Subject: Humanoid robot for carrying crates

Hello,

We sell research robots from a catalogue to university labs and training centres. They ask for an adult-size robot on two legs that carries crates, so that they can study walking and handling under load. We expect to sell 100 a year.

It should carry a folding Euro crate, 400 × 300 × 215 mm and 10 kg with its contents, at chest height, and raise it by at least 100 mm while keeping it level. Each short side of the crate has a grip ledge 230 mm long and 14 mm deep. Its underside lies 20 mm below the rim, and a 6 mm lip hangs from its outer edge.

Each foot and hand must be able to take any position and attitude within its range, and the elbow must be free to move aside while the hand stays still. The fingers must move one by one. Labs will also fit their own tools, so the hands must come off at an ISO 9409-1-31.5-4-M5 joint. The robot has to see all round, and look up, down and to both sides.

It works indoors, on flat, dry, somewhat dusty floors. It must stand no taller than 1.85 m, pass an opening 850 mm wide with the crate, and weigh at most 70 kg without it. Like our other robots, it should run at a nominal 60 V DC. One charge should last an hour at a mean draw of 350 W.

People work beside it. After an emergency stop it must come down under control and stay at rest. It also needs lifting points for a gantry. Labs do their own repairs, so please keep down the number of different spare units for the joints.

Regards

## Design

## What 80 kg and a crate ask of the joints

At the limits, robot and crate weigh 80 kg, so one leg may carry 785 N. Each hand carries 5 kg, or 49 N. The crate's centre rides 545 mm ahead of the shoulders.

Free placing of a foot takes six axes. A hand with a free elbow takes seven. Two more turn and nod the head, which makes 28. Each hand has six small motors besides: one per finger and two for the thumb.

## Where the mass sits, and what holds the crate

| Choice | Taken | Alternative, and why it loses |
|---|---|---|
| Joint drive | Frameless motor with a two-stage planetary reducer, 36 to 49:1 | Motor alone: the largest peaks at 6.7 N m, and a knee needs 228 |
| Knee drive | In the thigh, 112 mm below the hip, with crank and rod | On the knee, 290 mm down: its 1.44 kg of motor, gears and main bearing adds 0.121 kg m² to the leg's swing, against 0.018 |
| Ankle | Two drives in the shank that share both axes | One drive per axis: 59 N m in pitch balances 785 N only 75 mm ahead of the ankle |
| Holding the crate | A fixed hook on each palm | Fingertips under the 14 mm ledge: a rated 0.6 N m at 90 mm is 6.7 N each, so four give 27 N of the 49 |

The hip roll drives lie behind the pelvis. Each turns a cradle whose front stub runs in a second bearing. The yaw drive stands in the cradle, where the two axes cross. It fills that spot, so the pitch axis lies 120 mm lower.

## Torque, axis by axis

Torques are in N m, with 93% gear efficiency.

| Axis | Need | Rated / peak |
|---|---|---|
| Hip roll | 785 N × 0.09 m = 71 on one leg | 59 / 163 |
| Hip pitch | Load line up to 0.2 m from the hip: 157 | 59 / 163 |
| Hip yaw | Scrubbing the sole, about 785 × 0.6 × 0.07 = 33 | 25 / 70 |
| Knee | Rising on one leg, thigh level: 785 × 0.29 = 228 | 100 / 280 |
| Ankle pitch, both drives | 785 × 0.15 = 118 | 43 / 118 |
| Ankle roll, both drives | 785 × 0.046 = 36 | 31 / 84 |
| Shoulder pitch and roll | 49 × 0.545 = 27, plus about 12 for the arm | 42 / 117 |
| Upper-arm twist | Small while carrying | 19.5 / 54 |
| Elbow | 49 × 0.30 = 15, plus about 4 | 25 / 70 |
| Forearm and wrist | About 3.9 while carrying | 4.6 / 13 |
| Neck | Head of about 2 kg, 80 mm off axis: 1.6 | 3 / 8 |

Crossed roller bearings carry the outputs. At the hip, 163 N m over a 32 mm roller radius is 5.1 kN, against a rating of 20.9. At the elbow's peak, the forearm's small bearing would see up to 70 / 0.0139 = 5 kN against 3.1, so a needle thrust bearing under the elbow takes that moment.

## The knee rod at both ends of travel

Crank and shank lever are both 40 mm long. At 25° and 125° of bend the rod's effective lever is 40 × sin 40°, so 280 N m loads it with 10.9 kN. Nearer the ends, the controller lowers the torque, down to 114 N m with the leg straight, to hold the rod to about 11 kN.

The rod is bowed by 13 mm to clear the knee shaft in a squat. Its 10 × 24 mm section sees 45 MPa of direct stress and 148 MPa of bending. The crank runs between the drive's bearing and a bush on a hardened trunnion, so the drive doesn't carry the rod's force alone.

## Ankles, and a place to rest without power

The ankle cranks are 38 mm long and stay 35° from dead centre. A rod then sees 54 / (0.038 × sin 35°) = 2.5 kN, against 10 kN for its ends. The foot turns on a steel cross with four needle bearings.

There are no brakes. After a stop the robot has 2.7 s to crouch before its drives lose power. Metal stops just past the knee's 150° and the ankle's 45° then carry the legs while the weight lies ahead of the ankles, which is to be tested. The hips have no such stop, so the trunk can fold forward.

## Hooks, hands and head

The hook's blade lies level under the ledge, with a 7 mm nose behind the crate's lip. Fingers only steady the crate. Their worm motors lock themselves, and a link curls each tip.

The lidar sits behind an open-sided helmet frame, and a depth camera looks out of the brow.

## Trunk, supply and cables

Two 6 mm plates, 115 mm apart over their outer faces, carry everything from pelvis to shoulders. Zigzag side webs join them, since two plates alone would sway like a parallelogram.

The 59.2 V, 6 Ah battery holds 355 Wh. It gives 30 A without end, while two knees at rated torque and full speed take 27, so the controller shares out current.

Supply and CAN run from drive to drive. In the limbs the cables cross most joints in outside loops, held by a clip or tie on each side.

## Making a hundred a year

| Pieces | Material | Process, and what it asks |
|---|---|---|
| Limb frames, brackets, cranks, pelvis | 7075-T6 | Milled from block; inside corners rounded for the cutter |
| Gear housings, output flanges, shields, rotor shafts | 7075-T6 | Turned; steps on one axis, then drilled; shafts also broached |
| Motor housings, drive covers | 6061-T6 | Turned, drilled; covers also milled for the plugs |
| Trunk plates | 6061-T6 | Laser-cut flat, holes drilled in a jig |
| Trunk webs, cheeks, shelf, top plate | 6061-T6 | Milled |
| Ankle cross and axle, wrist pins | 42CrMo4 | Milled or turned |
| Knee shaft, trunnion, journal pins | 100Cr6 | Turned, hardened, ground |
| Two chest and two waist shells, helmet crown | ABS | Moulded; 2.5 mm walls with draft |
| Small covers, finger segments | PA12 | Sintered; finger pin holes reamed |
| Sole and finger pads | Rubber | Cut from sheet |

Motors, reducers, bearings, seals, neck servos, finger motors, computers, sensors and battery are bought.

Six drive types serve 26 joints. They share four sets of gear housings, shields and boards. A lip seal keeps dust out at each output, and a hood closes the cover round its plugs.

## Building and repairing it

Drives are built and tested first. Then come pelvis, hips, legs, trunk, head and arms, and last the battery, trunk cables and shells. Each thigh closes over its crank with the inner plate. Drives bolt on by a pilot and a screw circle on both housing and output, with a dowel at the output. The knee drive is slow to change, because the thigh plate must come off and the crank be unbolted first.

## Check against the brief

| Target | Verdict |
|---|---|
| 10 kg crate at chest height | Not shown: the shoulder needs about 39 N m of 42 rated, and the wrist 3.9 of 4.6, before the arm's brakes add their mass. If the full sum exceeds the rating, the crate must ride closer or the drives grow |
| Raise 100 mm, level | Met: 120 mm |
| Any position and attitude; free elbow | Met: six axes a leg, seven an arm |
| Separate fingers | Met; up to about 2° of play at the tips, to be tested |
| ISO 9409 joint | Partly missed: 31.5 mm circle and 20 mm pilot are there, but the screws are M4, the holes are plain, so the tool must be tapped, and there is no pin hole. The hand's bracket must leave the wrist before these screws can be reached. Before release it needs tapped M5 holes and the standard's pin hole, and the hand an adapter plate that is screwed to them first and holds the palm from the sides, since the crate hook blocks a key from below; the thickness of this plate and of the bracket, which now has room for only 5 mm of thread, is limited by the wrist's torque and has to be worked out, as has the room for a key |
| See all round, look about | Neck met: ±80° and ±25°. With the head turned past 35° the controller limits the nod; by how much is to be found by test. The view all round is missed while the head is still: the nod servo with its mount, 82 mm behind the lidar and level with it, hides over 40° to the rear. The lidar must rise above it, or a rear sensor be added. Shading of the lidar by the helmet is to be tested |
| 1.85 m tall | Met: 1.66 m |
| 850 mm opening | Met: about 700 mm across the elbows; sway to be tested |
| 70 kg | To be weighed: 55 kg budget, but the pieces may add up to nearer 60, which leaves 10 for the brakes, second battery and larger main pack |
| 60 V, one hour at 350 W | Voltage met. The hour is reached only by a new pack, drained fully: 355 / 350 = 1.01 h; no reserve for ageing, and the brakes' holding current will add to the draw. A larger pack has to be sized; to be tested |
| Indoor dust | The drives have lip seals and plug hoods, but the trunk's grilles have no filters, and the needle bearings of knees, ankles and forearms no seals. Both must be added; to be tested |
| Safe stop | Missed, and the crouch itself is to be tested. Nothing brakes the joints, so the arms sink with the crate and the trunk can fold forward once power is off, and a sudden loss of supply lets the whole robot sink. Before release, every drive but those of the knees and ankles, which rest on their stops, needs a spring-applied brake that closes after the crouch, and a small second battery must power that crouch if the first fails. Brake torque, added mass, holding current and room, above all in the forearm, have to be worked out. For people beside it, pinch points and the force of a knock are open too: guards and limits on speed and torque must be set |
| Lifting points | The eyes suffice for a straight lift: two M8 of 140 kg each, for 80 kg. Not shown for their threads in the 8 mm aluminium top plate, that plate's screws and the jerk of a caught fall, which need a sum before release |
| Few joint spares | Met: six drive types, or seven once the upper arm's twist drive has a brake and the ankles' has none, one neck servo and one finger motor |
| 100 a year | Processes suit it; not costed |

The robot can't stand on one leg for long: hip roll then needs 71 N m against 59 rated. On one foot at the weight limit it balances to 150 mm ahead of the ankle, not to the toe's end at 171. Electronic parts' limits must still be checked against data sheets. The model still lacks the brakes, the second battery, the larger main pack, the filters and bearing seals, the guards, the higher lidar or rear sensor, the wrist's tapped M5 holes and pin hole, and the hand's adapter plate.

design.py (build123d, millimetres) builds the pieces and their assembly, and ends with product, the parts list, where each made piece names the folder of its shop programs. Its other words: bodies: what moves as one, the first standing still; joins: how the copies of a body hold; joints: a tree, each at 0 in the pose drawn; loops: pins that close a linkage; couples: gears, screws, belts and cables; order: each copy with the way it comes from, and how far; show: about six seconds of the product at work; yearly: how many are made in a year; spec: the ratings, loads, sizes and flows of such a product; drives: what moves each axis; tools: tool points with their payload; balances: it walks, flies, swims or balances; harnesses: wires and cables with their ends, holds and runs, cut to length. Part 1 of 6:

FILE: design.py
"""Bipedal humanoid, 28 body axes and two six-drive hands, carrying a folding crate. It faces -y; its left is +x."""
import math
from bisect import bisect
from collections import defaultdict
from dataclasses import dataclass, replace
from functools import cache
from itertools import accumulate

from build123d import *


# ---- Skeleton; heights are those of the robot standing upright
ANKLE_Z, SHANK_L, THIGH_L, HIP_DROP = 60, 350, 290, 120
HIP_X, HIP_Z = 90, ANKLE_Z + SHANK_L + THIGH_L + HIP_DROP
SHOULDER_X, SHOULDER_Z = 272, 1320
UPPER_ARM_L, ELBOW_AHEAD, FOREARM_L = 280, 20, 235
LEFT, RIGHT = 1, -1
SIDE_NAME = {LEFT: "left", RIGHT: "right"}

# ---- The controller's ranges from the straight pose (it also keeps limbs from meeting), and the carrying pose as (left, right); negative pitch swings a limb forward
RANGES = {"hip roll": (-18, 38), "hip yaw": (-45, 45), "hip pitch": (-115, 90), "knee": (0, 150), "ankle pitch": (-45, 20), "ankle roll": (-15, 15),
          "shoulder pitch": (-180, 90), "shoulder roll": (-20, 120), "arm twist": (-90, 90), "elbow": (-150, 0), "forearm twist": (-90, 90),
          "wrist pitch": (-45, 45), "wrist roll": (-40, 40), "neck yaw": (-80, 80), "neck pitch": (-25, 25),
          "finger": (-80, 0), "thumb swing": (0, 80), "thumb": (-70, 0)}
POSE = {"hip roll": (-1, 8), "hip yaw": (0, 4), "hip pitch": (-25, -15), "knee": (34, 32)}  # the arms' angles follow from the crate's place
HEAD_YAW, HEAD_PITCH, ELBOWS_OUT = -35, 0, 2

# ---- Fits and fasteners
PRESS, SLIP, BOND, LEAD_IN, END_PLAY = 0.02, 0.04, 0.05, 0.4, 0.1
HEAVY_PRESS, JOURNAL_FIT, SEAT_FIT, BEARING_BOND = 0.035, 0.008, 0.014, 0.03  # H7/s6 on 12 and 14; m5; N6 on 16; retaining compound
SPIGOT_FIT, RACEWAY_FIT, RUNNING_BORE = 0.02, 0.006, 0.025  # spigots that take shear; h5 shafts; what seated needle cups and bushes measure over their nominal bore
# Machine screws are of class 10.9 or better, and are set with medium thread locker.
CLEARANCE = {1.6: 1.8, 2: 2.4, 2.5: 2.7, 3: 3.4, 4: 4.5, 5: 5.5, 6: 6.6, 8: 9, 2.2: 2.6, 2.9: 3.4}  # ISO 273
PITCH = {2: 0.4, 2.5: 0.45, 3: 0.5, 4: 0.7, 5: 0.8, 6: 1, 8: 1.25}
PILOT_HOLE = {2.2: 1.7, 2.9: 2.3}  # thread-forming screws in plastics
CAP, SUNK, BUTTON, TAPPING = "ISO4762", "ISO10642", "ISO7380", "TAPPING"
SCREW_WORD = {CAP: "Cap screw", SUNK: "Countersunk screw", BUTTON: "Button screw", TAPPING: "Tapping screw"}
SCREW_HEAD = {CAP: {2: (3.8, 2, 1.5), 2.5: (4.5, 2.5, 2), 3: (5.5, 3, 2.5), 4: (7, 4, 3), 5: (8.5, 5, 4), 6: (10, 6, 5), 8: (13, 8, 6)},  # across, high, key
              SUNK: {3: (6.72, 1.86, 2), 4: (8.96, 2.48, 2.5), 5: (11.2, 3.1, 3), 6: (13.44, 3.72, 4)},
              BUTTON: {3: (5.7, 1.65, 2), 4: (7.6, 2.2, 2.5), 5: (9.5, 2.75, 3), 6: (10.5, 3.3, 4)},
              TAPPING: {2.2: (4.2, 1.8, 1.5), 2.9: (5.5, 2.4, 2)}}


# ---- Joint drives
@dataclass(frozen=True)
class Bearing:
    name: str
    sold_as: str
    bore: float
    outside: float
    width: float
    split: float  # where the rings part
    grams: float = 0
    roller: float = 0


@dataclass(frozen=True)
class Motor:
    """A frameless torque motor: sizes, N m rated and peak, rpm at 60 V, grams."""
    outside: float
    stack: float
    length: float
    gap_d: float
    gap: float
    bore: float
    slots: int
    rated: float
    peak: float
    rpm: float
    stator_grams: float
    rotor_grams: float


@dataclass(frozen=True)
class Drive:
    """A planetary joint drive along z. Its mounting face lies on z = 0, its output points up, its plugs point along +y."""
    name: str  # of the motor's pieces
    frame: str  # of the pieces that drives of one diameter share
    gears: str  # of the reducer's pieces
    d: float
    nose: float  # the pilot's height, and the thickness of the wall that it is mounted in
    motor: Motor
    ratio: int
    gear_l: float
    gear_bore: float
    gear_grams: float
    bearing: Bearing
    rotor_bearing: Bearing
    flange_d: float
    seal_d: float
    pilot_d: float
    dowel_d: float
    centre_screw: tuple  # thread, length
    studs: tuple  # of the planet carrier: thread, diameter, circle, angles
    output: tuple  # screws, thread, circle
    mount: tuple  # screws, thread, length
    ties: tuple  # screws, thread, length
    headroom: float  # over the board
    plugs: tuple  # pitch of the two sockets, width and depth of their notch
    clip_boss: float = 2.5  # on the cover, for cable clips


BEARING_688, BEARING_6800 = Bearing("Bearing 688", "BEARING 688", 8, 16, 5, 10.8), Bearing("Bearing 6800", "BEARING 6800", 10, 19, 5, 13.1)
ROLLER_50 = Bearing("Roller bearing 50", "crossed roller bearing 50 x 80 x 13, split outer ring, 20.9 kN", 50, 80, 13, 64.3, 270, 4.9)
ROLLER_40 = Bearing("Roller bearing 40", "crossed roller bearing 40 x 65 x 10, split outer ring, 10.6 kN", 40, 65, 10, 52, 160, 3.8)
ROLLER_30 = Bearing("Roller bearing 30", "crossed roller bearing 30 x 55 x 10, split outer ring, 8.36 kN", 30, 55, 10, 42.1, 120, 3.8)
ROLLER_20 = Bearing("Roller bearing 20", "crossed roller bearing 20 x 36 x 8, split outer ring, 3.1 kN", 20, 36, 8, 27.7, 40, 3)
HIP_DRIVE = Drive("Hip", "Leg", "Knee", d=100, nose=6, motor=Motor(85, 13, 24, 63, 0.6, 51, 18, 1.4, 3.9, 3000, 332, 120), ratio=45, gear_l=22, gear_bore=72, gear_grams=520,
                  bearing=ROLLER_50, rotor_bearing=BEARING_6800, flange_d=58, seal_d=66, pilot_d=24, dowel_d=5, centre_screw=(6, 16), studs=(5, 8, 38, (90, 210, 330)),
                  output=(6, 6, 40), mount=(6, 5, 16), ties=(6, 4, 50), headroom=7, plugs=(19.2, 40, 26))
KNEE_DRIVE = replace(HIP_DRIVE, name="Knee", motor=Motor(85, 23, 34, 63, 0.6, 51, 18, 2.4, 6.7, 2750, 460, 190), ties=(6, 4, 60))
ARM_DRIVE = Drive("Arm", "Arm", "Arm", d=82, nose=5, motor=Motor(70, 10, 20, 51, 0.6, 40, 18, 0.75, 2.1, 3750, 190, 60), ratio=36, gear_l=17, gear_bore=58, gear_grams=280,
                  bearing=ROLLER_40, rotor_bearing=BEARING_688, flange_d=48, seal_d=56, pilot_d=16, dowel_d=3, centre_screw=(5, 16), studs=(4, 7, 30, (90, 210, 330)),
                  output=(6, 4, 31.5), mount=(6, 4, 12), ties=(4, 3, 45), headroom=7, plugs=(17.5, 37, 16))
SHOULDER_DRIVE = replace(ARM_DRIVE, name="Shoulder", motor=Motor(70, 18, 28, 51, 0.6, 40, 18, 1.25, 3.5, 3000, 271, 112), ties=(4, 3, 50))
ANKLE_DRIVE = Drive("Ankle", "Ankle", "Ankle", d=70, nose=4, motor=Motor(60, 10, 19, 43, 0.6, 33, 18, 0.5, 1.4, 4000, 140, 45), ratio=42, gear_l=15, gear_bore=49, gear_grams=180,
                    bearing=ROLLER_30, rotor_bearing=BEARING_688, flange_d=38, seal_d=46, pilot_d=12, dowel_d=3, centre_screw=(4, 16), studs=(3, 5, 22, (0, 90, 180)),
                    output=(4, 4, 23), mount=(6, 3, 10), ties=(4, 2.5, 40), headroom=7, plugs=(11.5, 25, 13), clip_boss=0)
WRIST_DRIVE = Drive("Wrist", "Wrist", "Wrist", d=52, nose=4, motor=Motor(40, 8, 15.2, 25.5, 0.4, 17, 12, 0.1, 0.3, 7000, 55, 18), ratio=49, gear_l=12, gear_bore=32, gear_grams=75,
                    bearing=ROLLER_20, rotor_bearing=BEARING_688, flange_d=25, seal_d=31, pilot_d=8, dowel_d=2, centre_screw=(3, 12), studs=(2.5, 4, 14, (0, 90, 180)),
                    output=(4, 3, 14.5), mount=(4, 3, 10), ties=(4, 2.5, 35), headroom=5, plugs=(8, 17, 16))
DRIVE_LIP, OUTPUT_PROUD, PILOT_H, SEAL_W = 2, 1.5, 2, 4
RING_FLANGE, CARRIER_T, CARRIER_BOSS, SUN_PILOT = 4, 3, 4, 8
RING_NIP = 0.2  # housing and output flange stop this much short, so that the screws clamp both rings of the roller bearing
SEAL_GRIP, LIP_GRIP, O_RING_CORD, O_RING_GROOVE = 0.2, 0.4, 1.5, (2, 1.2)
SHIELD_T, SHIELD_RIM, SHIELD_BOSS, WINDING_GAP = 2, 2.5, 3.8, 1
BOARD_T, COVER_FLANGE, COVER_WALL, CLIP_BOSS_D = 1.6, 2.5, 1.5, 8.5
SOCKET_PEGS = {"Leg": (3, 12.6, 9.7), "Arm": (3, 4.7, 5.5), "Ankle": (3, 0, 3.75), "Wrist": (1.7, 2.5, 4.8)}  # Mini-Fit, Micro-Fit, Nano-Fit: hole, apart, from the rim
SOCKET_BODY = {"Leg": (18, 15.9, 8.4), "Arm": (16.2, 10.8, 5.6), "Ankle": (10.2, 9.1, 5.6), "Wrist": (6, 10.1, 4.4)}  # wide, from the rim to its back, height of its bare pins
HOOD_WALL, HOOD_LAP, HOOD_GAP = 1.2, 1.2, 0.15
MAGNET_D, MAGNET_H, PHASE_PIN, PHASE_ANGLES = 6, 3, 1.2, (250, 270, 290)
CLIP_W, CLIP_T, CLIP_FOOT, CLIP_REACH = 10, 1.2, 2.5, 11  # nylon P-clips; the reach is from the screw to the cable
ARM_CLIP, LEG_CLIP, SHOULDER_CLIP, TRUNK_CLIP = 3.6, 4, 5, 6.4
GEAR_EFFICIENCY, MOTOR_EFFICIENCY, VOLTS = 0.93, 0.85, 60

# ---- Pelvis and hip; hip sizes count from where the roll and yaw axes meet
PELVIS_Y, PELVIS_TOP, DECK_Z, DECK_T, DECK_X, PELVIS_FRONT_T = 57.5, 913, 880, 10, 106, 8
HIP_BEARING = Bearing("Bearing 6903", "BEARING 6903", 17, 30, 7, 21.4)
CRADLE_X, CRADLE_Y, CRADLE_WALL, CRADLE_SIDE, CRADLE_TOP, YAW_SEAT = 50, 48, 8, 8.5, 6, -41.5
YAW_FLANGE_D, YAW_FLANGE_T, YOKE_R, YOKE_Y, YOKE_END = 98, 10, 52, 38, 28
FRAME_DOWEL, CRADLE_DOWEL = (4, 12), (3, 8)
YAW_FLANGE_Z = YAW_SEAT - ARM_DRIVE.nose - OUTPUT_PROUD

# ---- Thigh, from the hip pitch axis
THIGH_IN, THIGH_OUT, THIGH_PLATE_T, THIGH_HUB_R, KNEE_R = 39.5, 45.5, 8.5, 32, 26
THIGH_FACE = THIGH_IN + THIGH_PLATE_T
KNEE_DRIVE_AT, KNEE_SEAT, KNEE_SLEEVE_R = (6, -112), -8, 55
THIGH_POSTS = [(-24, -62), (15, -175), (62, -96), (37, -62)]  # front, low, back, top
POST_SIZES, POST_SPIGOT_L = [(12, 9), (22, 12), (16, 12), (16, 12)], 3  # across each post and its spigot
THIGH_COVER_AT, KNEE_CABLE_AT = [(-24, -170), (-12, -200)], (-6, -244)
KNEE_GROMMET = (16, 19, 22, 0.7)  # bore, hole, lip, its thickness
# The controller holds the knee rod's force under 11 kN: the drive's full peak from 25 to 125 degrees, and 114 N m at the ends of the range.
KNEE_CRANK_R, KNEE_LEVER_ANGLE, KNEE_CRANK_CLOCK = 40, 13, 30
KNEE_ROD_T, KNEE_ROD_BOW, KNEE_ROD_DEPTH, ROD_EYE_R = 10, 13, 24, 11
NEAR_CHEEK, ROD_SLOT, FAR_CHEEK = 6, KNEE_ROD_T + 0.5, 5  # the forks at both ends of the rod, from the drive's side inward
KNEE_FORK_T, KNEE_FORK_X = NEAR_CHEEK + ROD_SLOT + FAR_CHEEK, KNEE_SEAT - KNEE_DRIVE.nose - OUTPUT_PROUD
CRANK_BUSH, CRANK_HUB_R, TRUNNION_FOOT = (14, 16, 8), 11, (30, 3)  # the crank's second bearing, an ISO 3547 bush
CRANK_HUB_T = NEAR_CHEEK + ROD_SLOT + CRANK_BUSH[2]
TRUNNION_X = KNEE_FORK_X - CRANK_HUB_T - 0.5
KNEE_SHAFT_D, KNEE_SPIGOT_L, KNEE_BOSS_D, KNEE_CUP_D, KNEE_CUP_W = 20, 6, 34, 26, 16  # HK2016
KNEE_WASHER = (22, 38, 1.5)
KNEE_WASHER_X = THIGH_IN - END_PLAY - KNEE_WASHER[2]
PIN_D, PIN_HEAD, BUSH_OD, NEEDLE_OD, NEEDLE_W = 12, (16, 1.5), 14, 16, 10  # ISO 3547 bush; HK1210

# ---- Shank, from the knee; foot, from the ankle
SHANK_X, SHANK_BACK, ANKLE_SEAT, ANKLE_DRIVE_Z = 38.5, 14, -38, (-90, -162)
SHANK_SCOOP, SHANK_SCOOP_FLOOR = [(0, -16, 13), (0, -40, 10)], -18
SHANK_CLIP_AT, SHANK_CLIP_BOSS = (ANKLE_DRIVE.plugs[0] / 2 + CLIP_REACH, -35), 4.5  # in line with the socket
# Without power the robot rests in a full crouch on the stops of its knees and ankles, just past the controller's ranges.
KNEE_STOP_AT, KNEE_STOP_FLAT, KNEE_STOP_BASE, KNEE_STOP_R = (28.3, -157), 8, 60, 12  # cheeks beside the lower drive; the outer one meets the thigh's sleeve
ANKLE_STOP, ANKLE_STOP_Z, CROSS_TOOTH_Y = 46, 23, -15  # degrees at which the cross's tooth meets the web in the fork; the web's edge; the tooth's root
CROSS_X, CROSS_Y, CROSS_Z, THRUST_T, UPRIGHT_T = 13, 22, 11, 0.5, 8
ANKLE_STOP_Y = (Rot(-ANKLE_STOP, 0, 0) * Pos(0, CROSS_TOOTH_Y, CROSS_Z)).position.Y  # the web's face
THRUST_WASHER, PULLER_THREAD = (PIN_D + 0.3, 19, 1), (5, 10)
THRUST_RECESS = THRUST_WASHER[2] - THRUST_T
FORK_IN, FORK_OUT, FORK_R, FORK_DEPTH, FORK_LEAD_IN = CROSS_X + THRUST_T + END_PLAY, CROSS_X + THRUST_T + UPRIGHT_T, 14, 38, 1
# At the corners of the ankle's range the cranks stay 35 degrees from dead centre, and the rod ends tilt 16 degrees.
ANKLE_CRANK_R, ANKLE_CRANK_T, CRANK_SPACER_SEAT, ANKLE_ROD_D, ANKLE_ROD_THREAD = 38, 8, 12, 8, 22
ANKLE_LEVER, AXLE_DROP, AXLE_MID, AXLE_BALL_X, ANKLE_AXLE_D = 42, -20, -12, 30, 14  # the rods' axle: ahead, height at rest and at mid range
ROD_END_W, ROD_END_EYE, ROD_END_BALL, ROD_END_FACE, ROD_END_L, ROD_END_SHANK = 12, (22, 8), 15.88, 10.4, 36, (12.5, 16)  # ISO 12240-4 K, M8 female, narrow eye
ROD_END_FREE, JAM_NUT, BALL_SPACER = 24, (8, 13, 4), (14, 3)
CRANK_BALL_SEAT = CRANK_SPACER_SEAT + BALL_SPACER[1]
FOOT_TOE, FOOT_HEEL, FOOT_X, SOLE_T, SOLE_PAD_T, KEEL_X, FOOT_RIB_X, FOOT_RIB_T = -171, 72, 46, 8, 6, 12, 36, 8
TOE_RIB, TOE_RIB_AT, TOE_RIB_SPLAY = (5, 92, 12), (17, -62), 5  # thick, long, high
SOLE_TOP = SOLE_T + SOLE_PAD_T - ANKLE_Z

# ---- Skin: rows of (z, half width, front, back, fullness)
WALL, SEAM, DRAFT = 2.5, 0.6, math.tan(math.radians(1))
TORSO_ROWS = [(872, 123, -84, 83, 5), (900, 128, -88, 98, 4.5), (960, 130, -94, 114, 4), (1040, 130, -96, 120, 4), (1110, 137, -98, 124, 4), (1200, 162, -104, 128, 3.6),
              (1280, 185, -108, 126, 3.4), (1340, 191, -106, 118, 3.4), (1380, 189, -94, 102, 3.4), (1402, 179, -76, 82, 3.4), (1415, 146, -56, 60, 3.4), (1421, 88, -34, 38, 3.4)]
CHEST_X, CHEST_Z, WAIST_Z, BREAST_PROUD = 174, 1110, 874, 10
WELL_D, STOP_WELL_D, WAIST_CABLE_Z = 7, 45, 910
BREAST_EDGE = [(62, 914, 22), (82, 990, 150), (88, 1230, 200), (128, 1345, 200), (142, 1440, 0)]  # half width, z, corner radius
CHIN_SCOOP = [(92, 1440), (92, 1416), (114, 1388), (130, 1380.5)]  # diameter, z: room for the chin in a full nod
NECK_OPENING, HATCH = (94, -100, 70, 48), (102, 932, 1060, 14)
GRILLE_X, GRILLE_Z, GRILLE_ROWS, GRILLE_SLOT, GRILLE_STEP = 54, 1338, (2, 3, 4, 3, 2), (7.5, 3), (11.5, 8)
VENT_X, VENT_Z, BACK_VENT_Z, PORT_D, PORT_Z = 64, 1300, 1290, 4, 1277
CAP_ROWS = [(174.4, 68, 1242, 1399), (190, 66, 1248, 1389), (206, 58, 1259, 1373), (214, 49, 1270, 1363), (220, 36, 1284, 1352)]  # x, half depth, bottom, top
THIGH_ROWS = [(-216, 51, -64, 50, 5), (-180, 52, -65, 50, 5), (-135, 53, -63, 50, 5), (-112, 53, -59, 50, 5), (-98, 53, -54, 50, 5), (-90, 53, -48, 50, 5)]
THIGH_COVER_MID, THIGH_COVER_BACK, THIGH_BIB_TOP = -16, 2, -70
HELMET_ROWS = [(1440, 26, -116, -60, 2.3), (1452, 46, -127, -20, 2.4), (1475, 61, -136, 30, 2.3), (1510, 80, -146, 62, 2.4), (1550, 90, -151, 73, 2.3), (1585, 91, -148, 75, 2.2),
               (1615, 82, -132, 68, 2.1), (1640, 61, -104, 50, 2), (1654, 36, -72, 22, 2), (1660, 9, -36, -14, 2)]
FACE_OPENING, FACE_RIM = [(26, 1451, 24), (64, 1515, 120), (77, 1606, 52)], (4, 1.2)  # the rim: wide, proud
SIDE_WINDOW = [(-80, 1478, 5), (2, 1538, 24), (16, 1586, 14), (-70, 1580, 34)]
JAW_LINE = [(-84, 1430), (-30, 1484, 40), (0, 1517, 24), (100, 1517), (100, 1430)]
TRIM_EDGE = [(-98, 1452, 2), (-105, 1530, 200), (-98, 1608, 45), (-18, 1646, 20), (34, 1618, 6), (-74, 1590, 40), (-86, 1500, 200), (-88, 1456, 2)]
FRAME_WALL, CROWN_FLOOR, TRIM_T, TRIM_X, CAMERA_LEAD_Y = 6, 1588, 1.6, 38, 32
CROWN_Z, CAMERA_Z, CROWN_TOP_ROW, CROWN_BOSS_D = CROWN_FLOOR + WALL, CROWN_FLOOR - 7, (1657.3, 25, -58, 8, 2), 4.2

# ---- Torso frame and what it carries
PLATE_T, WAIST_X, FRAME_X, FRAME_TOP, SHELF_T = 6, 100, 156, 1378, 8
FRAME_Y = PELVIS_Y - PLATE_T
SIDE_WEB_X, SIDE_WEB_T, SIDE_WEB_Z, SIDE_WEB_BAY, SIDE_WEB_FOOT = 92, 8, 927, 105, (24, 18)
PITCH_FACE_X, SHOULDER_CUP_D, SHOULDER_FLANGE = 208, 88, (110, 5)
BATTERY, BATTERY_Z, BATTERY_FRONT, BATTERY_EAR = (150, 165, 85), 940, -62, (97, 4)
POWER_BUTTON, POWER_BUTTON_AT = (16, 11), (0, BATTERY_Z + 45)
SILL_Z, SILL_X, EDGE_TRIM_T = 1226, 53, 1.5
COMPUTER, COMPUTER_Z = (116, 44, 112), 1142
IMU = (40, 36, 22)
POWER_BOARD, POWER_BOARD_Z, STANDOFF_L = (160, 150), 1145, 10
RESISTOR, RESISTOR_FEET, RESISTOR_HOLES, RESISTOR_LUG, RESISTOR_AT = (49, 14, 15), (28, 2.5), (39.7, 21.4), 11, (-106, 1228)  # 200 above the battery
THERMAL_SWITCH = (20, 7.5, 3.6)
CHARGE_AT, CHARGE_FLOOR, CHARGE_WELL_D, CHARGE_SOCKET, CHARGE_NUT = (112, 1218), 104, 22, (12, 14, 1.5, 19), (12, 14, 2.5)  # push-pull size 1B: thread, flange, its height, depth
HEAD_TIE_Z, ARM_TIE_X, TIE_SPAN = 1364, 136, 12
POWER_SOCKETS = {"battery": (-12, -60), "left hip": (-64, -50), "right hip": (64, -50), "left leg": (-64, -25), "right leg": (64, -25), "left arm": (-64, 28), "right arm": (64, 28),
                 "left shoulder": (-60, 55), "right shoulder": (60, 55), "neck": (0, 53), "left fan": (-46, 67), "motion": (-34, 67), "buses": (-16, 67), "stop": (5, 67), "lidar": (20, 67),
                 "perception": (34, 67), "right fan": (46, 67), "brake": (70, 10), "charge": (-70, 10), "battery data": (-34, -66)}  # seen from behind
HIP_FUSES, LEG_FUSES, ARM_FUSES, SHOULDER_FUSES = {1: 12, 3: 8}, {1: 15, 2: 15, 3: 12}, {1: 12, 3: 12}, {1: 12}  # amps, by pin
BRANCHES = {"left hip": (1, HIP_FUSES), "right hip": (2, HIP_FUSES), "left leg": (1, LEG_FUSES), "right leg": (2, LEG_FUSES), "left arm": (3, ARM_FUSES), "right arm": (4, ARM_FUSES),
            "left shoulder": (3, SHOULDER_FUSES), "right shoulder": (4, SHOULDER_FUSES), "neck": (4, {1: 2})}  # CAN bus, fuses
FAN, FAN_HOLES, PANEL_Y, PANEL_T, PANEL_STANDOFF = (40, 10), 32, -89.5, 2, 30
STOP_AT, EYE_X, EYE = (0, 1330), 114, (36, 20, 8, 20)  # eye: outside, inside, thread, shoulder
EYE_WELL = (42, 5)  # across, and outward of the eye: room for a hook
CAMERA, CAMERA_Y, LIDAR, LIDAR_Y, LIDAR_Z = (90, 25, 22), -96, (62, 36, 22), -60, 1471  # lidar: side, base, dome

# ---- Neck
NECK_D, COWL_D, NECK_TOP, NECK_BASE_T, NECK_WALL_H, NOD_AT, NOD_SEAT = 46, 76, 1428, 7, 32, (22, 1492), 24
SERVO_D, SERVO_L, SERVO_HUB, SERVO_FACE, YOKE_T, YOKE_BACK = 46, 38, 24, 9.5, 5, 49
NOD_CAP, NOD_PILOT_D = (40, 10), 8

# ---- Arm: shoulder and upper arm from the shoulder's centre, forearm from the elbow, wrist and hand from the wrist
SHOULDER_BOSS_D, SADDLE_X, SADDLE_Z, ROLL_SEAT_Y, ARM_RING_R = 46, -50, 24, -31, 43
DISC_R, DISC_T, TWIST_FACE, TWIST_SHELF_T, SHELF_FILLET, HUB_CAP_D, HUB_CAP_T = 44, 10, -56, 11, 4.5, 50, 3
UPPER_ARM_X, COLLAR_H, ARM_SPACER_Z = 37, 18, -200
FOREARM_FACE, FOREARM_SHELF_T, ELBOW_DISC_R, ELBOW_DISC_T, FOREARM_X, WRIST_DRIVE_Z = -52, 8, 34, 6, 31, -146
FOREARM_THRUST, THRUST_RACE_T, THRUST_PRELOAD = (35, 52, 4), 1, 0.02  # AXK 3552 between two AS 3552
FOREARM_SPACER, FOREARM_SPACER_Z, TRUNNION_EYE_R, TRUNNION_LIP = (18, 8), -177, 11, 1
WRIST_CRANK_R, WRIST_CRANK_T, WRIST_LINK_T, WRIST_LINK_PLAY = 22, 6, 3, 0.2
WRIST_PIN_D, WRIST_PIN_SEAT, WRIST_PIN_HEAD, WRIST_EYE_R = 7, 1.5, (10, 1), 6
WRIST_PIN_L = WRIST_PIN_SEAT + WRIST_LINK_T + 2 * WRIST_LINK_PLAY + WRIST_PIN_HEAD[1]
GIMBAL_X, GIMBAL_Z, GIMBAL_SEAT, HAND_BRACKET_T = 30, 29, -25, 5
HAND_TIE_Y = 31  # the bar that the hand's lead is tied to
HAND_FACE, HAND_FLANGE_D, HAND_PILOT_D, HAND_CIRCLE = -42, 42, 20, 31.5

# ---- Hand; the left palm faces -x
PALM_FACE, PALM_T, PALM_ROOT, PALM_END, PALM_Y = -7, 4, -52, -136, 41
KNUCKLES = {"index": (-30, -146), "middle": (-10, -146), "ring": (10, -146), "little": (30, -146)}
CURL = {"index": -30, "middle": -26, "ring": -16, "little": -9, "thumb swing": 30, "thumb": -45}
HAND_ROWS = [(PALM_END, 43, 21), (-115, 43, 25), (-90, 42, 27), (-70, 37, 28), (PALM_ROOT - 0.5, 27, 28)]  # z, half width, height
PALM_PAD_ROWS = [(PALM_END + 14, -22, 30, 8), (-100, -23, 32, 15), (-82, -24, 30, 19), (-66, -24, 27, 19), (PALM_ROOT - 4, -20, 20, 14)]
HAND_BOARD, HAND_BOARD_Z, HAND_BOARD_LIFT, HAND_SOCKET_PITCH = (50, 28), -73, 4, 8
GEARBOX, GEARBOX_L, FINGER_MOTOR_L, FINGER_HUB_D, KNUCKLE_PIN_D = (10, 14), 23, 42, 7, 4
KNUCKLE_KEY, KNUCKLE_L, SINTER_BOND = 4, 18, 0.3  # DIN 6885 B; the gap that epoxy fills in a sintered seat
FINGER_W, FINGER_BACK, FINGER_FRONT, PROXIMAL_L, DISTAL_L, THUMB_L = 18.5, 9.5, -7, 46, 44, 42
LINK_ANCHOR, LINK_EYE, LINK_T, LINK_W, LINK_PIN_D = (2.7, -4.3), (-4.7, -2.2), 1, 3.6, 1.5
FINGER_FIT, LINK_FIT, FINGER_BRIDGE = 0.03, 0.05, 10  # the pins' holes are reamed or drilled this much over them; from each joint to the solid middle of the phalanx
THUMB_AT, THUMB_KNUCKLE, THUMB_SPLAY, THUMB_LEAD_AT = (-18, -36, -74), (42, -31), 15, (19, -91)
PALM_GROMMET = (5.5, 8, 10, 0.7)
HAND_ROLL = 36  # the palms are turned up by this much when the hooks' blades lie level
HOOK_Z, HOOK_L, HOOK_T, HOOK_REACH, HOOK_RISE, HOOK_NOSE, HOOK_FILLET = -75, 60, 6, 45, 24.5, 7, 4.5  # reach and rise count from its foot, level and plumb
HOOK_LEG, HOOK_LEG_PITCH = (10, 8, 20.5), 32

# ---- Crate
CRATE, CRATE_AT, CRATE_RIB, CRATE_WALL, CRATE_BAND, CRATE_SLOT = (400, 300, 215), (28, -545, 1040), 14, 2.5, 50, 28
CRATE_GRIP, CRATE_LIP, CRATE_GRIP_Y, HOOK_BITE = 20, 6, 115, 9  # the ledge of each short side, and how far under it the hook bears


# ======== Sketches and features. Along "x" a sketch is drawn in (y, z), along "y" in (x, z), along "z" in (x, y).
SKETCH_PLANE = {"x": Plane.YZ, "y": Plane.XZ, "z": Plane.XY}
WAY = {"x": Vector(1, 0, 0), "y": Vector(0, 1, 0), "z": Vector(0, 0, 1)}


def spot(axis, level, u=0, v=0):
    return Vector({"x": (level, u, v), "y": (u, level, v), "z": (u, v, level)}[axis])


def facing(way, level, u=0, v=0, clock=0):
    """A place whose z points along way ("+x", "-y", ...) and whose y points up, or back if z is upright; then turned by clock."""
    z = WAY[way[1]] * (1 if way[0] == "+" else -1)
    y = WAY["y" if way[1] == "z" else "z"]
    return Plane(spot(way[1], level, u, v), x_dir=y.cross(z), z_dir=z).location * Rot(0, 0, clock)


def polar(radius, angle, centre=(0, 0)):
    return centre[0] + radius * math.cos(math.radians(angle)), centre[1] + radius * math.sin(math.radians(angle))


def circle_of(count, diameter, start=0, centre=(0, 0)):
    return [polar(diameter / 2, start + k * 360 / count, centre) for k in range(count)]


def grid(us, vs):
    return [(u, v) for u in us for v in vs]


def both(value):
    return -value, value


def belt(*wheels):
    """The outline of a belt laid anticlockwise round wheels (u, v, radius); a negative radius is a hollow, 0 a sharp corner."""
    spans = []
    for (u0, v0, r0), (u1, v1, r1) in zip(wheels, wheels[1:] + wheels[:1]):
        normal = math.degrees(math.atan2(v1 - v0, u1 - u0) - math.acos((r0 - r1) / math.hypot(u1 - u0, v1 - v0)))
        spans.append((polar(r0, normal, (u0, v0)), polar(r1, normal, (u1, v1)), normal))
    with BuildSketch(mode=Mode.PRIVATE) as sketch:
        with BuildLine():
            for (u, v, r), before, after in zip(wheels, spans[-1:] + spans, spans):
                if r:
                    turn = (after[2] - before[2]) % 360 - (360 if r < 0 else 0)
                    ThreePointArc(before[1], polar(r, before[2] + turn / 2, (u, v)), after[0])
                Line(after[0], after[1])
        make_face()
    return sketch.sketch


def outline(*corners):
    """A polygon through corners (u, v) or (u, v, radius)."""
    if sum(a[0] * b[1] - a[1] * b[0] for a, b in zip(corners, corners[1:] + corners[:1])) < 0:
        corners = corners[::-1]
    wheels = []
    for before, corner, after in zip(corners[-1:] + corners, corners, corners[1:] + corners[:1]):
        here, radius = Vector(*corner[:2]), corner[2] if len(corner) > 2 else 0
        back, on = (Vector(*before[:2]) - here).normalized(), (Vector(*after[:2]) - here).normalized()
        sine = on.cross(back).Z
        centre = here + (back + on) * (radius / abs(sine)) if radius else here
        wheels.append((centre.X, centre.Y, math.copysign(radius, sine)))
    return belt(*wheels)


def symmetric(*half):
    """An outline from the corners of its +u half."""
    return outline(*half, *[(-c[0], *c[1:]) for c in half[::-1] if c[0]])


def window(u0, u1, v0, v1, radius=0):
    return outline((u0, v0, radius), (u1, v0, radius), (u1, v1, radius), (u0, v1, radius))


def discs(diameter, *centres):
    with BuildSketch(mode=Mode.PRIVATE) as sketch:
        with Locations(*(centres or [(0, 0)])):
            Circle(diameter / 2)
    return sketch.sketch


def hexagon(across):
    return outline(*circle_of(6, across / math.cos(math.pi / 6)))


def square(side):
    return window(*both(side / 2), *both(side / 2))


def pad(sketch, axis, a, b, mode=Mode.ADD):
    """Extrudes the sketch along the axis from a to b."""
    return extrude(Pos(WAY[axis] * min(a, b)) * SKETCH_PLANE[axis].location * sketch, amount=abs(b - a), dir=WAY[axis], mode=mode)


def pocket(sketch, axis, a=-2000, b=2000):
    pad(sketch, axis, a, b, Mode.SUBTRACT)


def trim(sketch, axis):
    pad(sketch, axis, -2000, 2000, Mode.INTERSECT)


def half_section(*corners):
    """A turned profile on the XZ plane through corners (diameter, z) or (diameter, z, chamfer)."""
    flat, points = [Vector(c[0] / 2, c[1]) for c in corners], []
    for corner, before, here, after in zip(corners, flat[-1:] + flat, flat, flat[1:] + flat[:1]):
        points += [here + (other - here).normalized() * corner[2] for other in (before, after)] if len(corner) > 2 else [here]
    return Plane.XZ.location * outline(*[(p.X, p.Y) for p in points])


def turned(*corners, at=(Location(),), mode=Mode.ADD):
    """Revolves a profile about z, at each of the places."""
    solid = revolve(half_section(*corners), Axis.Z, mode=Mode.PRIVATE)
    add([place * solid for place in at], mode=mode)


def drilled(diameter, top, bottom, at):
    turned((0, top), (diameter, top), (diameter, bottom), (0, bottom), at=at, mode=Mode.SUBTRACT)


def turned_piece(*corners):
    with BuildPart() as piece:
        revolve(half_section(*corners), Axis.Z)
    return piece.part


def ring(bore, outside, width):
    return turned_piece((bore, 0), (outside, 0), (outside, width), (bore, width))


def other_hand(part):
    with BuildPart() as piece:
        add(mirror(part, Plane.YZ, mode=Mode.PRIVATE))
    return piece.part


# ======== Screwed joints: one pattern gives the holes of both pieces and the places of the screws.
@dataclass(frozen=True)
class Screws:
    kind: str
    d: float
    length: float
    grip: float  # from the head's seat to the tapped piece
    seats: tuple

    def at(self, place):
        return replace(self, seats=tuple(place * seat for seat in self.seats))

    @property
    def size(self):
        return f"{'' if self.kind == TAPPING else 'M'}{self.d:g}x{self.length:g}"


def screws(kind, d, length, grip, way, level, points):
    return Screws(kind, d, length, grip, tuple(facing(way, level, *point) for point in points))


def clearance_holes(pattern, sink=0):
    """Through holes with their countersinks, or with counterbores that rise by sink over the seats."""
    hole, head = CLEARANCE[pattern.d], SCREW_HEAD[pattern.kind][pattern.d][0]
    mouth = [(hole, (hole - head) / 2), (head, 0), (head, 0.1), (0, 0.1)] if pattern.kind == SUNK else [(hole, 0.1), (0, 0.1)]
    if sink:
        mouth = [(hole, 0), (math.ceil(head + 0.5), 0), (math.ceil(head + 0.5), sink), (0, sink)]
    turned((0, -pattern.grip - 0.1), (hole, -pattern.grip - 0.1), *mouth, at=pattern.seats, mode=Mode.SUBTRACT)


def tapped_holes(pattern, through=0):
    """Blind holes three pitches deeper than the screws reach, or holes through a wall of that thickness."""
    hole = PILOT_HOLE[pattern.d] if pattern.kind == TAPPING else pattern.d
    drilled(hole, 0.1 - pattern.grip, -pattern.grip - through - 0.1 if through else -pattern.length - 3 * PITCH.get(pattern.d, 0.4), pattern.seats)


@dataclass(frozen=True)
class Dowels:
    """Pins across a joint face. Each seat's z points from the piece that they are pressed into toward the piece that they locate."""
    d: float
    length: float
    seats: tuple


def dowels(size, way, level, points):
    return Dowels(*size, tuple(facing(way, level, *point) for point in points))


def dowel_holes(pattern, through=0):
    drilled(pattern.d, max(through, pattern.length / 2) + 1, -pattern.length / 2, pattern.seats)


def clip_screw(*seats, clips=1):
    """Holds that many cable clips, one on the other, on each seat."""
    return Screws(BUTTON, 4, 4 + 2 * clips, clips * CLIP_FOOT, tuple(seat * Pos(0, 0, clips * CLIP_FOOT) for seat in seats))


def thread_list(pattern):
    """The tapped holes of a bought unit."""
    return [{"male": False, "d": pattern.d, "pitch": PITCH[pattern.d], "from": point(seat, 0, 0, -pattern.grip), "to": point(seat, 0, 0, -pattern.length - 2 * PITCH[pattern.d])} for seat in pattern.seats]


def point(frame, x=0, y=0, z=0):
    return [round(v, 4) for v in (frame * Pos(x, y, z)).position]


def direction(frame, x=0, y=0, z=0):
    return [round(v, 7) for v in (frame * Pos(x, y, z)).position - frame.position]


# ======== Sculpted bodies, lofted through rows
def loft_section(x, y0, y1, z0, z1, n, mid, slope, side):
    """The outline across X at x: y0 to y1 wide at height mid, z0 to z1 high. n: 2 an ellipse, 3 full, 6 nearly square; (above, below) if they differ. Both halves lean in from mid by slope, the draft."""
    y, half, edges = (y0 + y1) / 2, (y1 - y0) / 2, []
    for high, power in zip((z1 - mid, z0 - mid), n if isinstance(n, tuple) else (n, n)):
        if abs(high) < 1e-6:
            edges.append(Edge.make_line((x, y1, mid), (x, y0, mid)))
            continue
        lean = min(slope * abs(high), 0.6 * half)
        turns = [k * math.pi / 400 for k in range(401)]
        rise = [abs(math.sin(t)) ** (2 / power) if 0 < k < 400 else 0 for k, t in enumerate(turns)]
        fine = [Vector(x, y + (half - lean * r) * math.copysign(abs(math.cos(t)) ** (2 / power), math.cos(t)), mid + high * r) for t, r in zip(turns, rise)]
        run = [0, *accumulate((b - a).length for a, b in zip(fine, fine[1:]))]
        spots = [(bisect(run, s := run[-1] * k / 12) - 1, s) for k in range(1, 12)]
        points = [fine[0], *(fine[i] + (fine[i + 1] - fine[i]) * ((s - run[i]) / (run[i + 1] - run[i])) for i, s in spots), fine[-1]]
        ways = [Vector(0, -lean, way * high).normalized() * (run[-1] / 12) for way in (1, -1)]
        edges.append(Edge.make_spline(points, ways, parameters=list(range(13)), scale=False))
    return Wire([edges[side < 0], Edge.make_line((x, y0, mid), (x, y1, mid))] if side else edges)


def rounded(s, depth, how):
    """Rows that close the end s over depth: a "dome", a barrel about "y" or "z" (which narrows at its tip, for draft), or "flat" with an edge of that radius."""
    x, y0, y1, z0, z1, n, mid = s
    y, out = (y0 + y1) / 2, []
    for f in (0.12, 0.2, 0.3, 0.4, 0.5, 0.6, 0.7, 0.8, 0.87, 0.93, 0.97, 0.99, 1):
        fy, fz = {"dome": (f, f), "y": (1, f), "z": (f, 1 - (1 - f) ** 4 * 1.3), "flat": (1, 1)}[how]
        edge = abs(depth) * (1 - f) * (how == "flat")
        out.append((x + depth * (1 - math.sqrt(1 - f * f)), y + (y0 - y) * fy + edge, y + (y1 - y) * fy - edge, mid + (z0 - mid) * fz + edge, mid + (z1 - mid) * fz - edge, n, mid))
    return out


def even(rows):
    """Rows at even steps, on curves that pass through the given ones and never overshoot them: a loft through uneven sections bulges."""
    flat = [(*r[:5], *(r[5] if isinstance(r[5], tuple) else (r[5], r[5])), r[6]) for r in rows]
    steps = [math.hypot(b[0] - a[0], max(abs(v - u) for u, v in zip(a[1:5], b[1:5]))) for a, b in zip(flat, flat[1:])]
    rates = [[(v - u) / h for u, v in zip(a, b)] for a, b, h in zip(flat, flat[1:], steps)]
    slopes = [rates[0], *([2 * p * q / (p + q) if p * q > 0 else 0 for p, q in zip(a, b)] for a, b in zip(rates, rates[1:])), rates[-1]]
    out, count = [], min(max(round(sum(steps) / 15), 20), 40)
    for i in range(count):
        s, k = i * sum(steps) / (count - 1), 0
        while k < len(steps) - 1 and s > steps[k]:
            s, k = s - steps[k], k + 1
        t, h = s / steps[k], steps[k]
        r = [(1 + 2 * t) * (1 - t) ** 2 * a + t * (1 - t) ** 2 * h * p + t * t * (3 - 2 * t) * b + t * t * (t - 1) * h * q for a, b, p, q in zip(flat[k], flat[k + 1], slopes[k], slopes[k + 1])]
        out.append((*r[:5], (r[5], r[6]), r[7]))
    return out


def laid(rows, wall, start, end, past):
    rows = [(*r[:5], r[5] if len(r) > 5 else 2.5, r[6] if len(r) > 6 else (r[3] + r[4]) / 2) for r in rows]
    if wall:
        slope = lambda k, i: (rows[min(k + 1, len(rows) - 1)][i] - rows[max(k - 1, 0)][i]) / (rows[min(k + 1, len(rows) - 1)][0] - rows[max(k - 1, 0)][0])
        rows = [(r[0], *(r[i] + wall * math.hypot(1, slope(k, i)) * (1 if i % 2 else -1) for i in range(1, 5)), *r[5:]) for k, r in enumerate(rows)]
    for way, how in ((1, start), (-1, end)):
        first, rest = (rows[0], rows[1:]) if way > 0 else (rows[-1], rows[-2::-1])
        first = (first[0] + way * (wall if how else -past * bool(wall)), *first[1:])
        rows = ((rounded(first, way * max(how[0] - wall, 1), how[1]) if how else [first]) + rest)[::way]
    return even(rows)


def sculpted(rows, wall=0.0, start=None, end=None, side=0, past=1.0, draft=1.5, at=Plane.XY):
    """A smooth solid along X through rows (x, y0, y1, z0, z1, n, mid); n and mid may be left off; mid = z0 (a flat bottom) is for solid bodies with square or dome ends only.
    start, end: (depth, "dome", "y", "z" or "flat") closes that end inside the first or last x, round or with an edge radius, and the next row lies further in than depth; None cuts it square and leaves it open.
    With wall: the room inside, which runs past an open end. side: 1 or -1 gives only what lies above or below mid; a room then reaches 1 past it, so that a half shell is the one less the other. at: where X, Y and Z lie."""
    rows = [(*r[:6], r[6] - side * bool(wall)) for r in laid(rows, wall, start, end, past)]
    near = [(rows[max(k - 1, 0)], rows[min(k + 1, len(rows) - 1)]) for k in range(len(rows))]
    steep = [min(math.hypot(1, max(abs(b[1] - a[1]), abs(b[2] - a[2])) / (b[0] - a[0])), 4) for a, b in near]
    return Solid.make_loft([at * loft_section(*r, math.tan(math.radians(draft)) * s, side) for r, s in zip(rows, steep)])


# ======== Levels and bolt circles of a drive
def output_face(drive):
    return drive.nose + OUTPUT_PROUD


def gear_top(drive):
    return -DRIVE_LIP - drive.bearing.width


def motor_top(drive):
    return gear_top(drive) - drive.gear_l


def stack_top(drive):
    return motor_top(drive) - SHIELD_T - WINDING_GAP - (drive.motor.length - drive.motor.stack) / 2


def motor_bottom(drive):
    return motor_top(drive) - 2 * (SHIELD_T + WINDING_GAP) - drive.motor.length


def cover_seat(drive):
    return motor_bottom(drive) - SHIELD_RIM - BOARD_T


def cover_top(drive):
    return cover_seat(drive) - drive.headroom - COVER_WALL


def clip_seat(drive):
    return facing("-z", cover_top(drive) - drive.clip_boss)


def magnet_seat(drive):
    """The shoulder of the rotor shaft that the magnet ring stands on."""
    return max(stack_top(drive) - drive.motor.stack, motor_bottom(drive) + SHIELD_T + SHIELD_BOSS + 1.3)


def shield_d(drive):
    return drive.motor.outside + 1


def nose_d(drive):
    return drive.seal_d + 4


def phase_pins(drive):
    return [polar((drive.motor.outside + drive.motor.gap_d) / 4 - 0.5, angle) for angle in PHASE_ANGLES]


def carrier_studs(drive):
    return [polar(drive.studs[2] / 2, angle) for angle in drive.studs[3]]


def ring_pin_d(drive):
    return drive.mount[1] + 1


def ring_pins(drive):
    return discs(ring_pin_d(drive), *circle_of(2, (drive.d + drive.bearing.outside) / 2, 90))


def sun_shank(drive):
    """The diameter of its pilot, the size across the hexagon that drives it, and the length of both."""
    pilot = drive.rotor_bearing.bore // 2 + 1
    return pilot, pilot - 1, min(SUN_PILOT + pilot, drive.gear_l)


def dowel_place(drive):
    return Pos(0, -drive.output[2] / 2)


def mount_screws(drive):
    count, d, length = drive.mount
    return screws(SUNK, d, length, drive.nose, "+z", drive.nose, circle_of(count, (drive.d + drive.bearing.outside) / 2, 90))


def tie_screws(drive):
    count, d, length = drive.ties
    seat = cover_seat(drive) - COVER_FLANGE
    return screws(CAP, d, length, motor_top(drive) + RING_FLANGE - seat, "-z", seat, circle_of(count, (drive.d + shield_d(drive)) / 2, 90 + 180 / count))


def centre_screw(drive):
    d, length = drive.centre_screw
    return screws(CAP, d, length, length - CARRIER_BOSS - 2, "+z", gear_top(drive) - 2 + length, [(0, 0)])


def stud_screws(drive):
    centre = centre_screw(drive)
    return replace(centre, d=drive.studs[0], seats=tuple(Pos(at) * centre.seats[0] for at in carrier_studs(drive)))


def output_screws(drive, grip, kind=SUNK):
    """Screws through a link of that thickness; z = 0 is the output face."""
    count, d, circle = drive.output
    length = max(size for size in (6, 8, 10, 12, 14, 16, 18, 20, 25) if size <= grip + 1.75 * d)
    return screws(kind, d, length, grip, "+z", grip, circle_of(count, circle, 90 + 180 / count))


def drive_seat(drive, place):
    """The pilot bore and countersunk holes that take a drive's housing."""
    drilled(nose_d(drive), drive.nose + 0.1, -0.1, [place])
    clearance_holes(mount_screws(drive).at(place))


def output_seat(drive, place, pattern, sink=0):
    """The pilot bore, dowel hole and screw holes that fit a drive's output flange."""
    drilled(drive.pilot_d, pattern.grip + sink + 0.1, -0.1, [place])
    drilled(drive.dowel_d, drive.dowel_d + 1.5 if sink else pattern.grip + 0.1, -0.1, [place * dowel_place(drive)])
    clearance_holes(pattern.at(place), sink)


# ======== Seats and screws of pelvis and legs
ROLL_SEAT = facing("-y", PELVIS_Y + HIP_DRIVE.nose, HIP_X, HIP_Z)
ROLL_OUTPUT, ROLL_BOLTS = facing("-y", CRADLE_Y + CRADLE_WALL), output_screws(HIP_DRIVE, CRADLE_WALL, CAP)
YAW_DRIVE_SEAT = facing("-z", YAW_SEAT, clock=90)
YAW_OUTPUT, YAW_BOLTS = facing("-z", YAW_FLANGE_Z), output_screws(ARM_DRIVE, 5, CAP)
PITCH_SEAT = facing("-x", output_face(HIP_DRIVE) - THIGH_IN, 0, -HIP_DROP, clock=40)
PITCH_OUTPUT, PITCH_BOLTS = facing("-x", -THIGH_IN), output_screws(HIP_DRIVE, THIGH_PLATE_T)
KNEE_DRIVE_SEAT, KNEE_OUTPUT, KNEE_CIRCLE = facing("-x", KNEE_SEAT, *KNEE_DRIVE_AT, clock=90), Rot(0, 0, KNEE_CRANK_CLOCK), output_screws(KNEE_DRIVE, NEAR_CHEEK)
KNEE_CRANK_BOLTS = replace(KNEE_CIRCLE, seats=KNEE_CIRCLE.seats[2:])
KNEE_FORK_BOLTS = Screws(SUNK, 6, 30, KNEE_FORK_T, KNEE_CIRCLE.seats[:2]).at(Pos(0, 0, KNEE_FORK_T - NEAR_CHEEK))
ANKLE_SEATS = [facing("-y", ANKLE_SEAT, 0, z, clock) for z, clock in zip(ANKLE_DRIVE_Z, (0, 180))]
ANKLE_CRANK_BOLTS = output_screws(ANKLE_DRIVE, ANKLE_CRANK_T)
DECK_POINTS = grid((-96, -32, 32, 96), [DECK_Z + DECK_T / 2])
DECK_FRONT_SCREWS = screws(CAP, 5, 20, PELVIS_FRONT_T, "-y", -PELVIS_Y - PELVIS_FRONT_T, DECK_POINTS)
DECK_BACK_SCREWS = screws(CAP, 5, 16, HIP_DRIVE.nose, "+y", PELVIS_Y + HIP_DRIVE.nose, DECK_POINTS)
LAP_POINTS = grid((-84, -28, 28, 84), [PELVIS_TOP - 10])
LAP_FRONT_SCREWS = screws(CAP, 5, 14, PELVIS_FRONT_T, "-y", -PELVIS_Y - PELVIS_FRONT_T, LAP_POINTS)
LAP_BACK_SCREWS = screws(CAP, 5, 12, HIP_DRIVE.nose, "+y", PELVIS_Y + HIP_DRIVE.nose, LAP_POINTS)
CRADLE_SCREWS = screws(BUTTON, 4, 16, CRADLE_WALL, "-y", -CRADLE_Y - CRADLE_WALL, grid(both(CRADLE_X - CRADLE_SIDE / 2), (-36, -10)))
YOKE_SCREWS = screws(CAP, 5, 16, 7, "-z", YAW_FLANGE_Z - YAW_FLANGE_T - 7, grid(both(18), both(28)))
DECK_FRONT_DOWELS, DECK_BACK_DOWELS = (dowels(FRAME_DOWEL, way, y, grid(both(64), [DECK_Z + DECK_T / 2])) for way, y in (("-y", -PELVIS_Y), ("+y", PELVIS_Y)))
CRADLE_DOWELS = dowels(CRADLE_DOWEL, "-y", -CRADLE_Y, grid(both(CRADLE_X - CRADLE_SIDE / 2), [-23]))
YOKE_DOWELS = dowels(FRAME_DOWEL, "-z", YAW_FLANGE_Z - YAW_FLANGE_T, grid([0], both(28)))
CRADLE_CLIP_SEATS = facing("+x", CRADLE_X, 30, -12), facing("-x", -CRADLE_X, 30, -12)
THIGH_CLIP_SEAT, SHANK_CLIP_SEAT = facing("+x", THIGH_OUT, 23, -196), facing("+y", SHANK_BACK + SHANK_CLIP_BOSS, *SHANK_CLIP_AT)
THIGH_SCREWS = [screws(SUNK, d, length, THIGH_FACE + KNEE_SEAT - KNEE_DRIVE.nose + POST_SPIGOT_L, "-x", -THIGH_FACE, posts) for d, length, posts in ((5, 45, THIGH_POSTS[:1]), (6, 50, THIGH_POSTS[1:]))]
TRUNNION_SEAT = facing("-x", TRUNNION_X, *KNEE_DRIVE_AT)

TRUNNION_SCREW = screws(BUTTON, 6, 12, THIGH_FACE + TRUNNION_X - TRUNNION_FOOT[1], "-x", -THIGH_FACE, [KNEE_DRIVE_AT])
KNEE_SCREWS = [screws(BUTTON, 6, 16, THIGH_PLATE_T - KNEE_SPIGOT_L, way, level, [(0, 0)]) for way, level in (("+x", THIGH_FACE), ("-x", -THIGH_FACE))]
THIGH_COVER_SCREWS = [screws(BUTTON, 3, 8, 2.5, way, level, THIGH_COVER_AT) for way, level in (("+x", THIGH_OUT + 2.5), ("-x", -THIGH_FACE - 2.5))]
CRANK_BALL_SCREW = screws(CAP, 8, 30, ROD_END_W + 2 * BALL_SPACER[1], "+z", CRANK_BALL_SEAT + ROD_END_W + BALL_SPACER[1], [(0, ANKLE_CRANK_R)])
AXLE_SCREWS = [screws(CAP, 8, 30, ROD_END_W + BALL_SPACER[1], way, sign * (AXLE_BALL_X + ROD_END_W / 2 + BALL_SPACER[1]), [(0, 0)]) for way, sign in (("-z", -1), ("+z", 1))]
KEEL_SCREWS = screws(SUNK, 5, 16, SOLE_T, "-z", SOLE_TOP - SOLE_T, grid([0], (-100, -36, 26, 48)))
RIB_SCREWS = screws(SUNK, 4, 14, SOLE_T, "-z", SOLE_TOP - SOLE_T, grid([0], (-95, -10, 48)))
TOE_RIB_SCREWS = screws(SUNK, 3, 12, SOLE_T, "-z", SOLE_TOP - SOLE_T, grid([0], (-14, -52)))
TOE_RIB_PLACES = [Pos(sign * TOE_RIB_AT[0], TOE_RIB_AT[1]) * Rot(0, 0, sign * TOE_RIB_SPLAY) for sign in both(1)]
KNEE_ROD_SPAN = Vector(0, KNEE_DRIVE_AT[0], KNEE_DRIVE_AT[1] + THIGH_L)


# ======== Seats and screws of torso and head
UPRIGHT = Plane(origin=(0, 0, 0), x_dir=(0, 0, 1), z_dir=(0, 1, 0))
SHOULDER_SEAT = facing("+x", PITCH_FACE_X - output_face(ARM_DRIVE), 0, SHOULDER_Z, clock=180)
CUP_PLACE = facing("+x", FRAME_X, 0, SHOULDER_Z)
CUP_SCREWS = screws(CAP, 4, 12, SHOULDER_FLANGE[1], "+z", SHOULDER_FLANGE[1], circle_of(6, SHOULDER_FLANGE[0] - 11, 90))
IMU_SCREWS = screws(CAP, 3, 10, 4, "+z", DECK_Z + DECK_T + 4, grid(both(IMU[0] / 2 + 5), [0]))
BATTERY_SCREWS = screws(CAP, 4, 10, BATTERY_EAR[1], "+y", PELVIS_Y + BATTERY_EAR[1], grid(both(89), [BATTERY_Z + BATTERY[2] / 2]))
BOARD_POINTS, PANEL_POINTS = grid(both(POWER_BOARD[0] / 2 - 6), [POWER_BOARD_Z + z for z in both(POWER_BOARD[1] / 2 - 6)]), grid(both(84), (GRILLE_Z - 16, GRILLE_Z + 16))
BOARD_SCREWS = screws(BUTTON, 3, 6, BOARD_T, "+y", PELVIS_Y + STANDOFF_L + BOARD_T, BOARD_POINTS)
RESISTOR_PLACE = facing("+y", PELVIS_Y, *RESISTOR_AT)
RESISTOR_SCREWS = screws(BUTTON, 3, 8, RESISTOR_FEET[1], "+z", RESISTOR_FEET[1], [(sign * RESISTOR_HOLES[0] / 2, sign * RESISTOR_HOLES[1] / 2) for sign in both(1)])
PANEL_SCREWS = screws(BUTTON, 3, 6, PANEL_T, "-y", PANEL_Y, PANEL_POINTS)
FAN_SCREWS = screws(BUTTON, 3, 8, PANEL_T, "+z", PANEL_T, [(FAN_HOLES / 2, FAN_HOLES / 2), (-FAN_HOLES / 2, -FAN_HOLES / 2)])
FAN_PLACES = [facing("-y", PANEL_Y + PANEL_T, x, GRILLE_Z) for x in (-GRILLE_X, 0, GRILLE_X)]
CHEST_POINTS, WAIST_POINTS, BELLY_POINTS = grid(both(96), [1190]) + grid(both(120), [1262]), grid(both(94), [1080]), grid(both(40), [1052])
COLLAR_SCREWS = screws(BUTTON, 3, 8, 3, "+z", FRAME_TOP + 3, grid(both(66), [30]))
HATCH_SCREWS = screws(BUTTON, 3, 8, 3, "+y", BATTERY_FRONT + BATTERY[1] + 3, grid(both(40), [BATTERY_Z + BATTERY[2] - 14]))
CAP_SCREWS = screws(BUTTON, 3, 8, 3, "+z", SHOULDER_FLANGE[1] + 3, grid(both(SHOULDER_FLANGE[0] / 2 - 5), [0]))
SERVO_SCREWS = screws(SUNK, 3, 12, SHELF_T, "+z", SHELF_T, circle_of(4, 36, 45))
YAW_SERVO, NOD_SERVO = Pos(0, 0, FRAME_TOP - SHELF_T), facing("+x", NOD_SEAT, *NOD_AT)
HUB_SCREWS = screws(SUNK, 3, 10, YOKE_T, "+z", SERVO_FACE + YOKE_T, circle_of(4, 16, 45))
NECK_SCREWS = screws(CAP, 3, 12, NECK_BASE_T, "+z", NECK_TOP + NECK_BASE_T, circle_of(4, NECK_D - 9, 45))
LIDAR_SCREWS = screws(SUNK, 3, 8, 4, "-z", LIDAR_Z - 4, grid(both(18), (LIDAR_Y - 20, LIDAR_Y + 20)))
HELMET_SCREWS = screws(BUTTON, 4, 8, 3, "+y", YOKE_BACK + YOKE_T + 3, grid(both(18), [1527]))
CAMERA_SCREWS = screws(BUTTON, 3, 8, 3, "-z", CAMERA_Z - 3, grid(both(22), [CAMERA_Y + 6]))
CROWN_SCREWS = screws(TAPPING, 2.2, 9.5, WALL, "-z", CROWN_FLOOR, [*grid(both(75), [-46]), (0, 58)])
STOP_PLACE, CHARGE_PLACE = facing("+y", 112, *STOP_AT), facing("+y", CHARGE_FLOOR, *CHARGE_AT)
BACK_WELLS = [(STOP_WELL_D, STOP_PLACE), (CHARGE_WELL_D, CHARGE_PLACE)]


def socket_of(name):
    return f"J{list(POWER_SOCKETS).index(name) + 1}"


def feed_net(branch, pin):
    return f"V_{branch.upper().replace(' ', '_')}_{'ABC'[pin - 1]}"


def fused_rail(socket):
    return f"+12V_{socket.upper().replace(' ', '_')}"


def frame_screws(way, points):
    return screws(SUNK, 4, 14, PLATE_T, way, PELVIS_Y if way == "+y" else -PELVIS_Y, points)


def cover_screws(way, points):
    return screws(BUTTON, 3, 8, 3, way, (PELVIS_Y + 3) * (1 if way == "+y" else -1), points)


def computer_screws(way):
    return screws(SUNK, 3, 10, PLATE_T, way, PELVIS_Y if way == "+y" else -PELVIS_Y, grid(both(50), (COMPUTER_Z - 48, COMPUTER_Z + 48)))


SHELF_POINTS, TOP_POINTS = grid(both(56), [BATTERY_Z - SHELF_T / 2]), grid((-96, -36, 36, 96), [FRAME_TOP - 5])
CHEEK_POINTS = grid([FRAME_X - 5], (SHOULDER_Z - 58, SHOULDER_Z + 36))
SIDE_WEB_NODES = [SIDE_WEB_Z + k * SIDE_WEB_BAY for k in range(4)]  # on the back and the front plate in turn


def side_web_screws(way, xs=both(SIDE_WEB_X)):
    return frame_screws(way, grid(xs, [z + off for z in SIDE_WEB_NODES[way == "-y"::2] for off in both(SIDE_WEB_FOOT[0] / 4)]))


def standing(rows, grow=0, proud=0, mid=None):
    """Rows for a body that stands along z, grown all round, and by proud more at the front and back."""
    return [(z, -x - grow, x + grow, front - grow - proud, back + grow + proud, n, (front + back) / 2 if mid is None else mid) for z, x, front, back, n in rows]


# ======== Seats and screws of arm and hand
SHOULDER_OUTPUT, SHOULDER_BOLTS = facing("+x", PITCH_FACE_X - SHOULDER_X), output_screws(ARM_DRIVE, 9, CAP)
ROLL_DRIVE_SEAT = facing("-y", ROLL_SEAT_Y, clock=30)
DISC_OUTPUT, DISC_BOLTS = facing("-y", ROLL_SEAT_Y - output_face(ARM_DRIVE), clock=180), output_screws(ARM_DRIVE, DISC_T)
DISC_FRONT = DISC_OUTPUT.position.Y - DISC_T
HUB_CAP_SCREWS = screws(CAP, 4, 8, HUB_CAP_T, "-y", DISC_FRONT - HUB_CAP_T, grid(both(7.5), (-27, -41)))
TWIST_OUTPUT, TWIST_BOLTS = facing("+z", TWIST_FACE), output_screws(ANKLE_DRIVE, TWIST_SHELF_T)
TWIST_SEAT = facing("+z", TWIST_FACE - output_face(ANKLE_DRIVE))
ELBOW_SEAT = facing("+x", UPPER_ARM_X, -ELBOW_AHEAD, -UPPER_ARM_L, clock=-60)
ELBOW_OUTPUT, ELBOW_BOLTS = facing("+x", UPPER_ARM_X + output_face(ARM_DRIVE)), output_screws(ARM_DRIVE, ELBOW_DISC_T)
FOREARM_OUTPUT, FOREARM_BOLTS = facing("+z", FOREARM_FACE, 0, ELBOW_AHEAD), output_screws(WRIST_DRIVE, FOREARM_SHELF_T, BUTTON)
FOREARM_SEAT = facing("+z", FOREARM_FACE - output_face(WRIST_DRIVE))
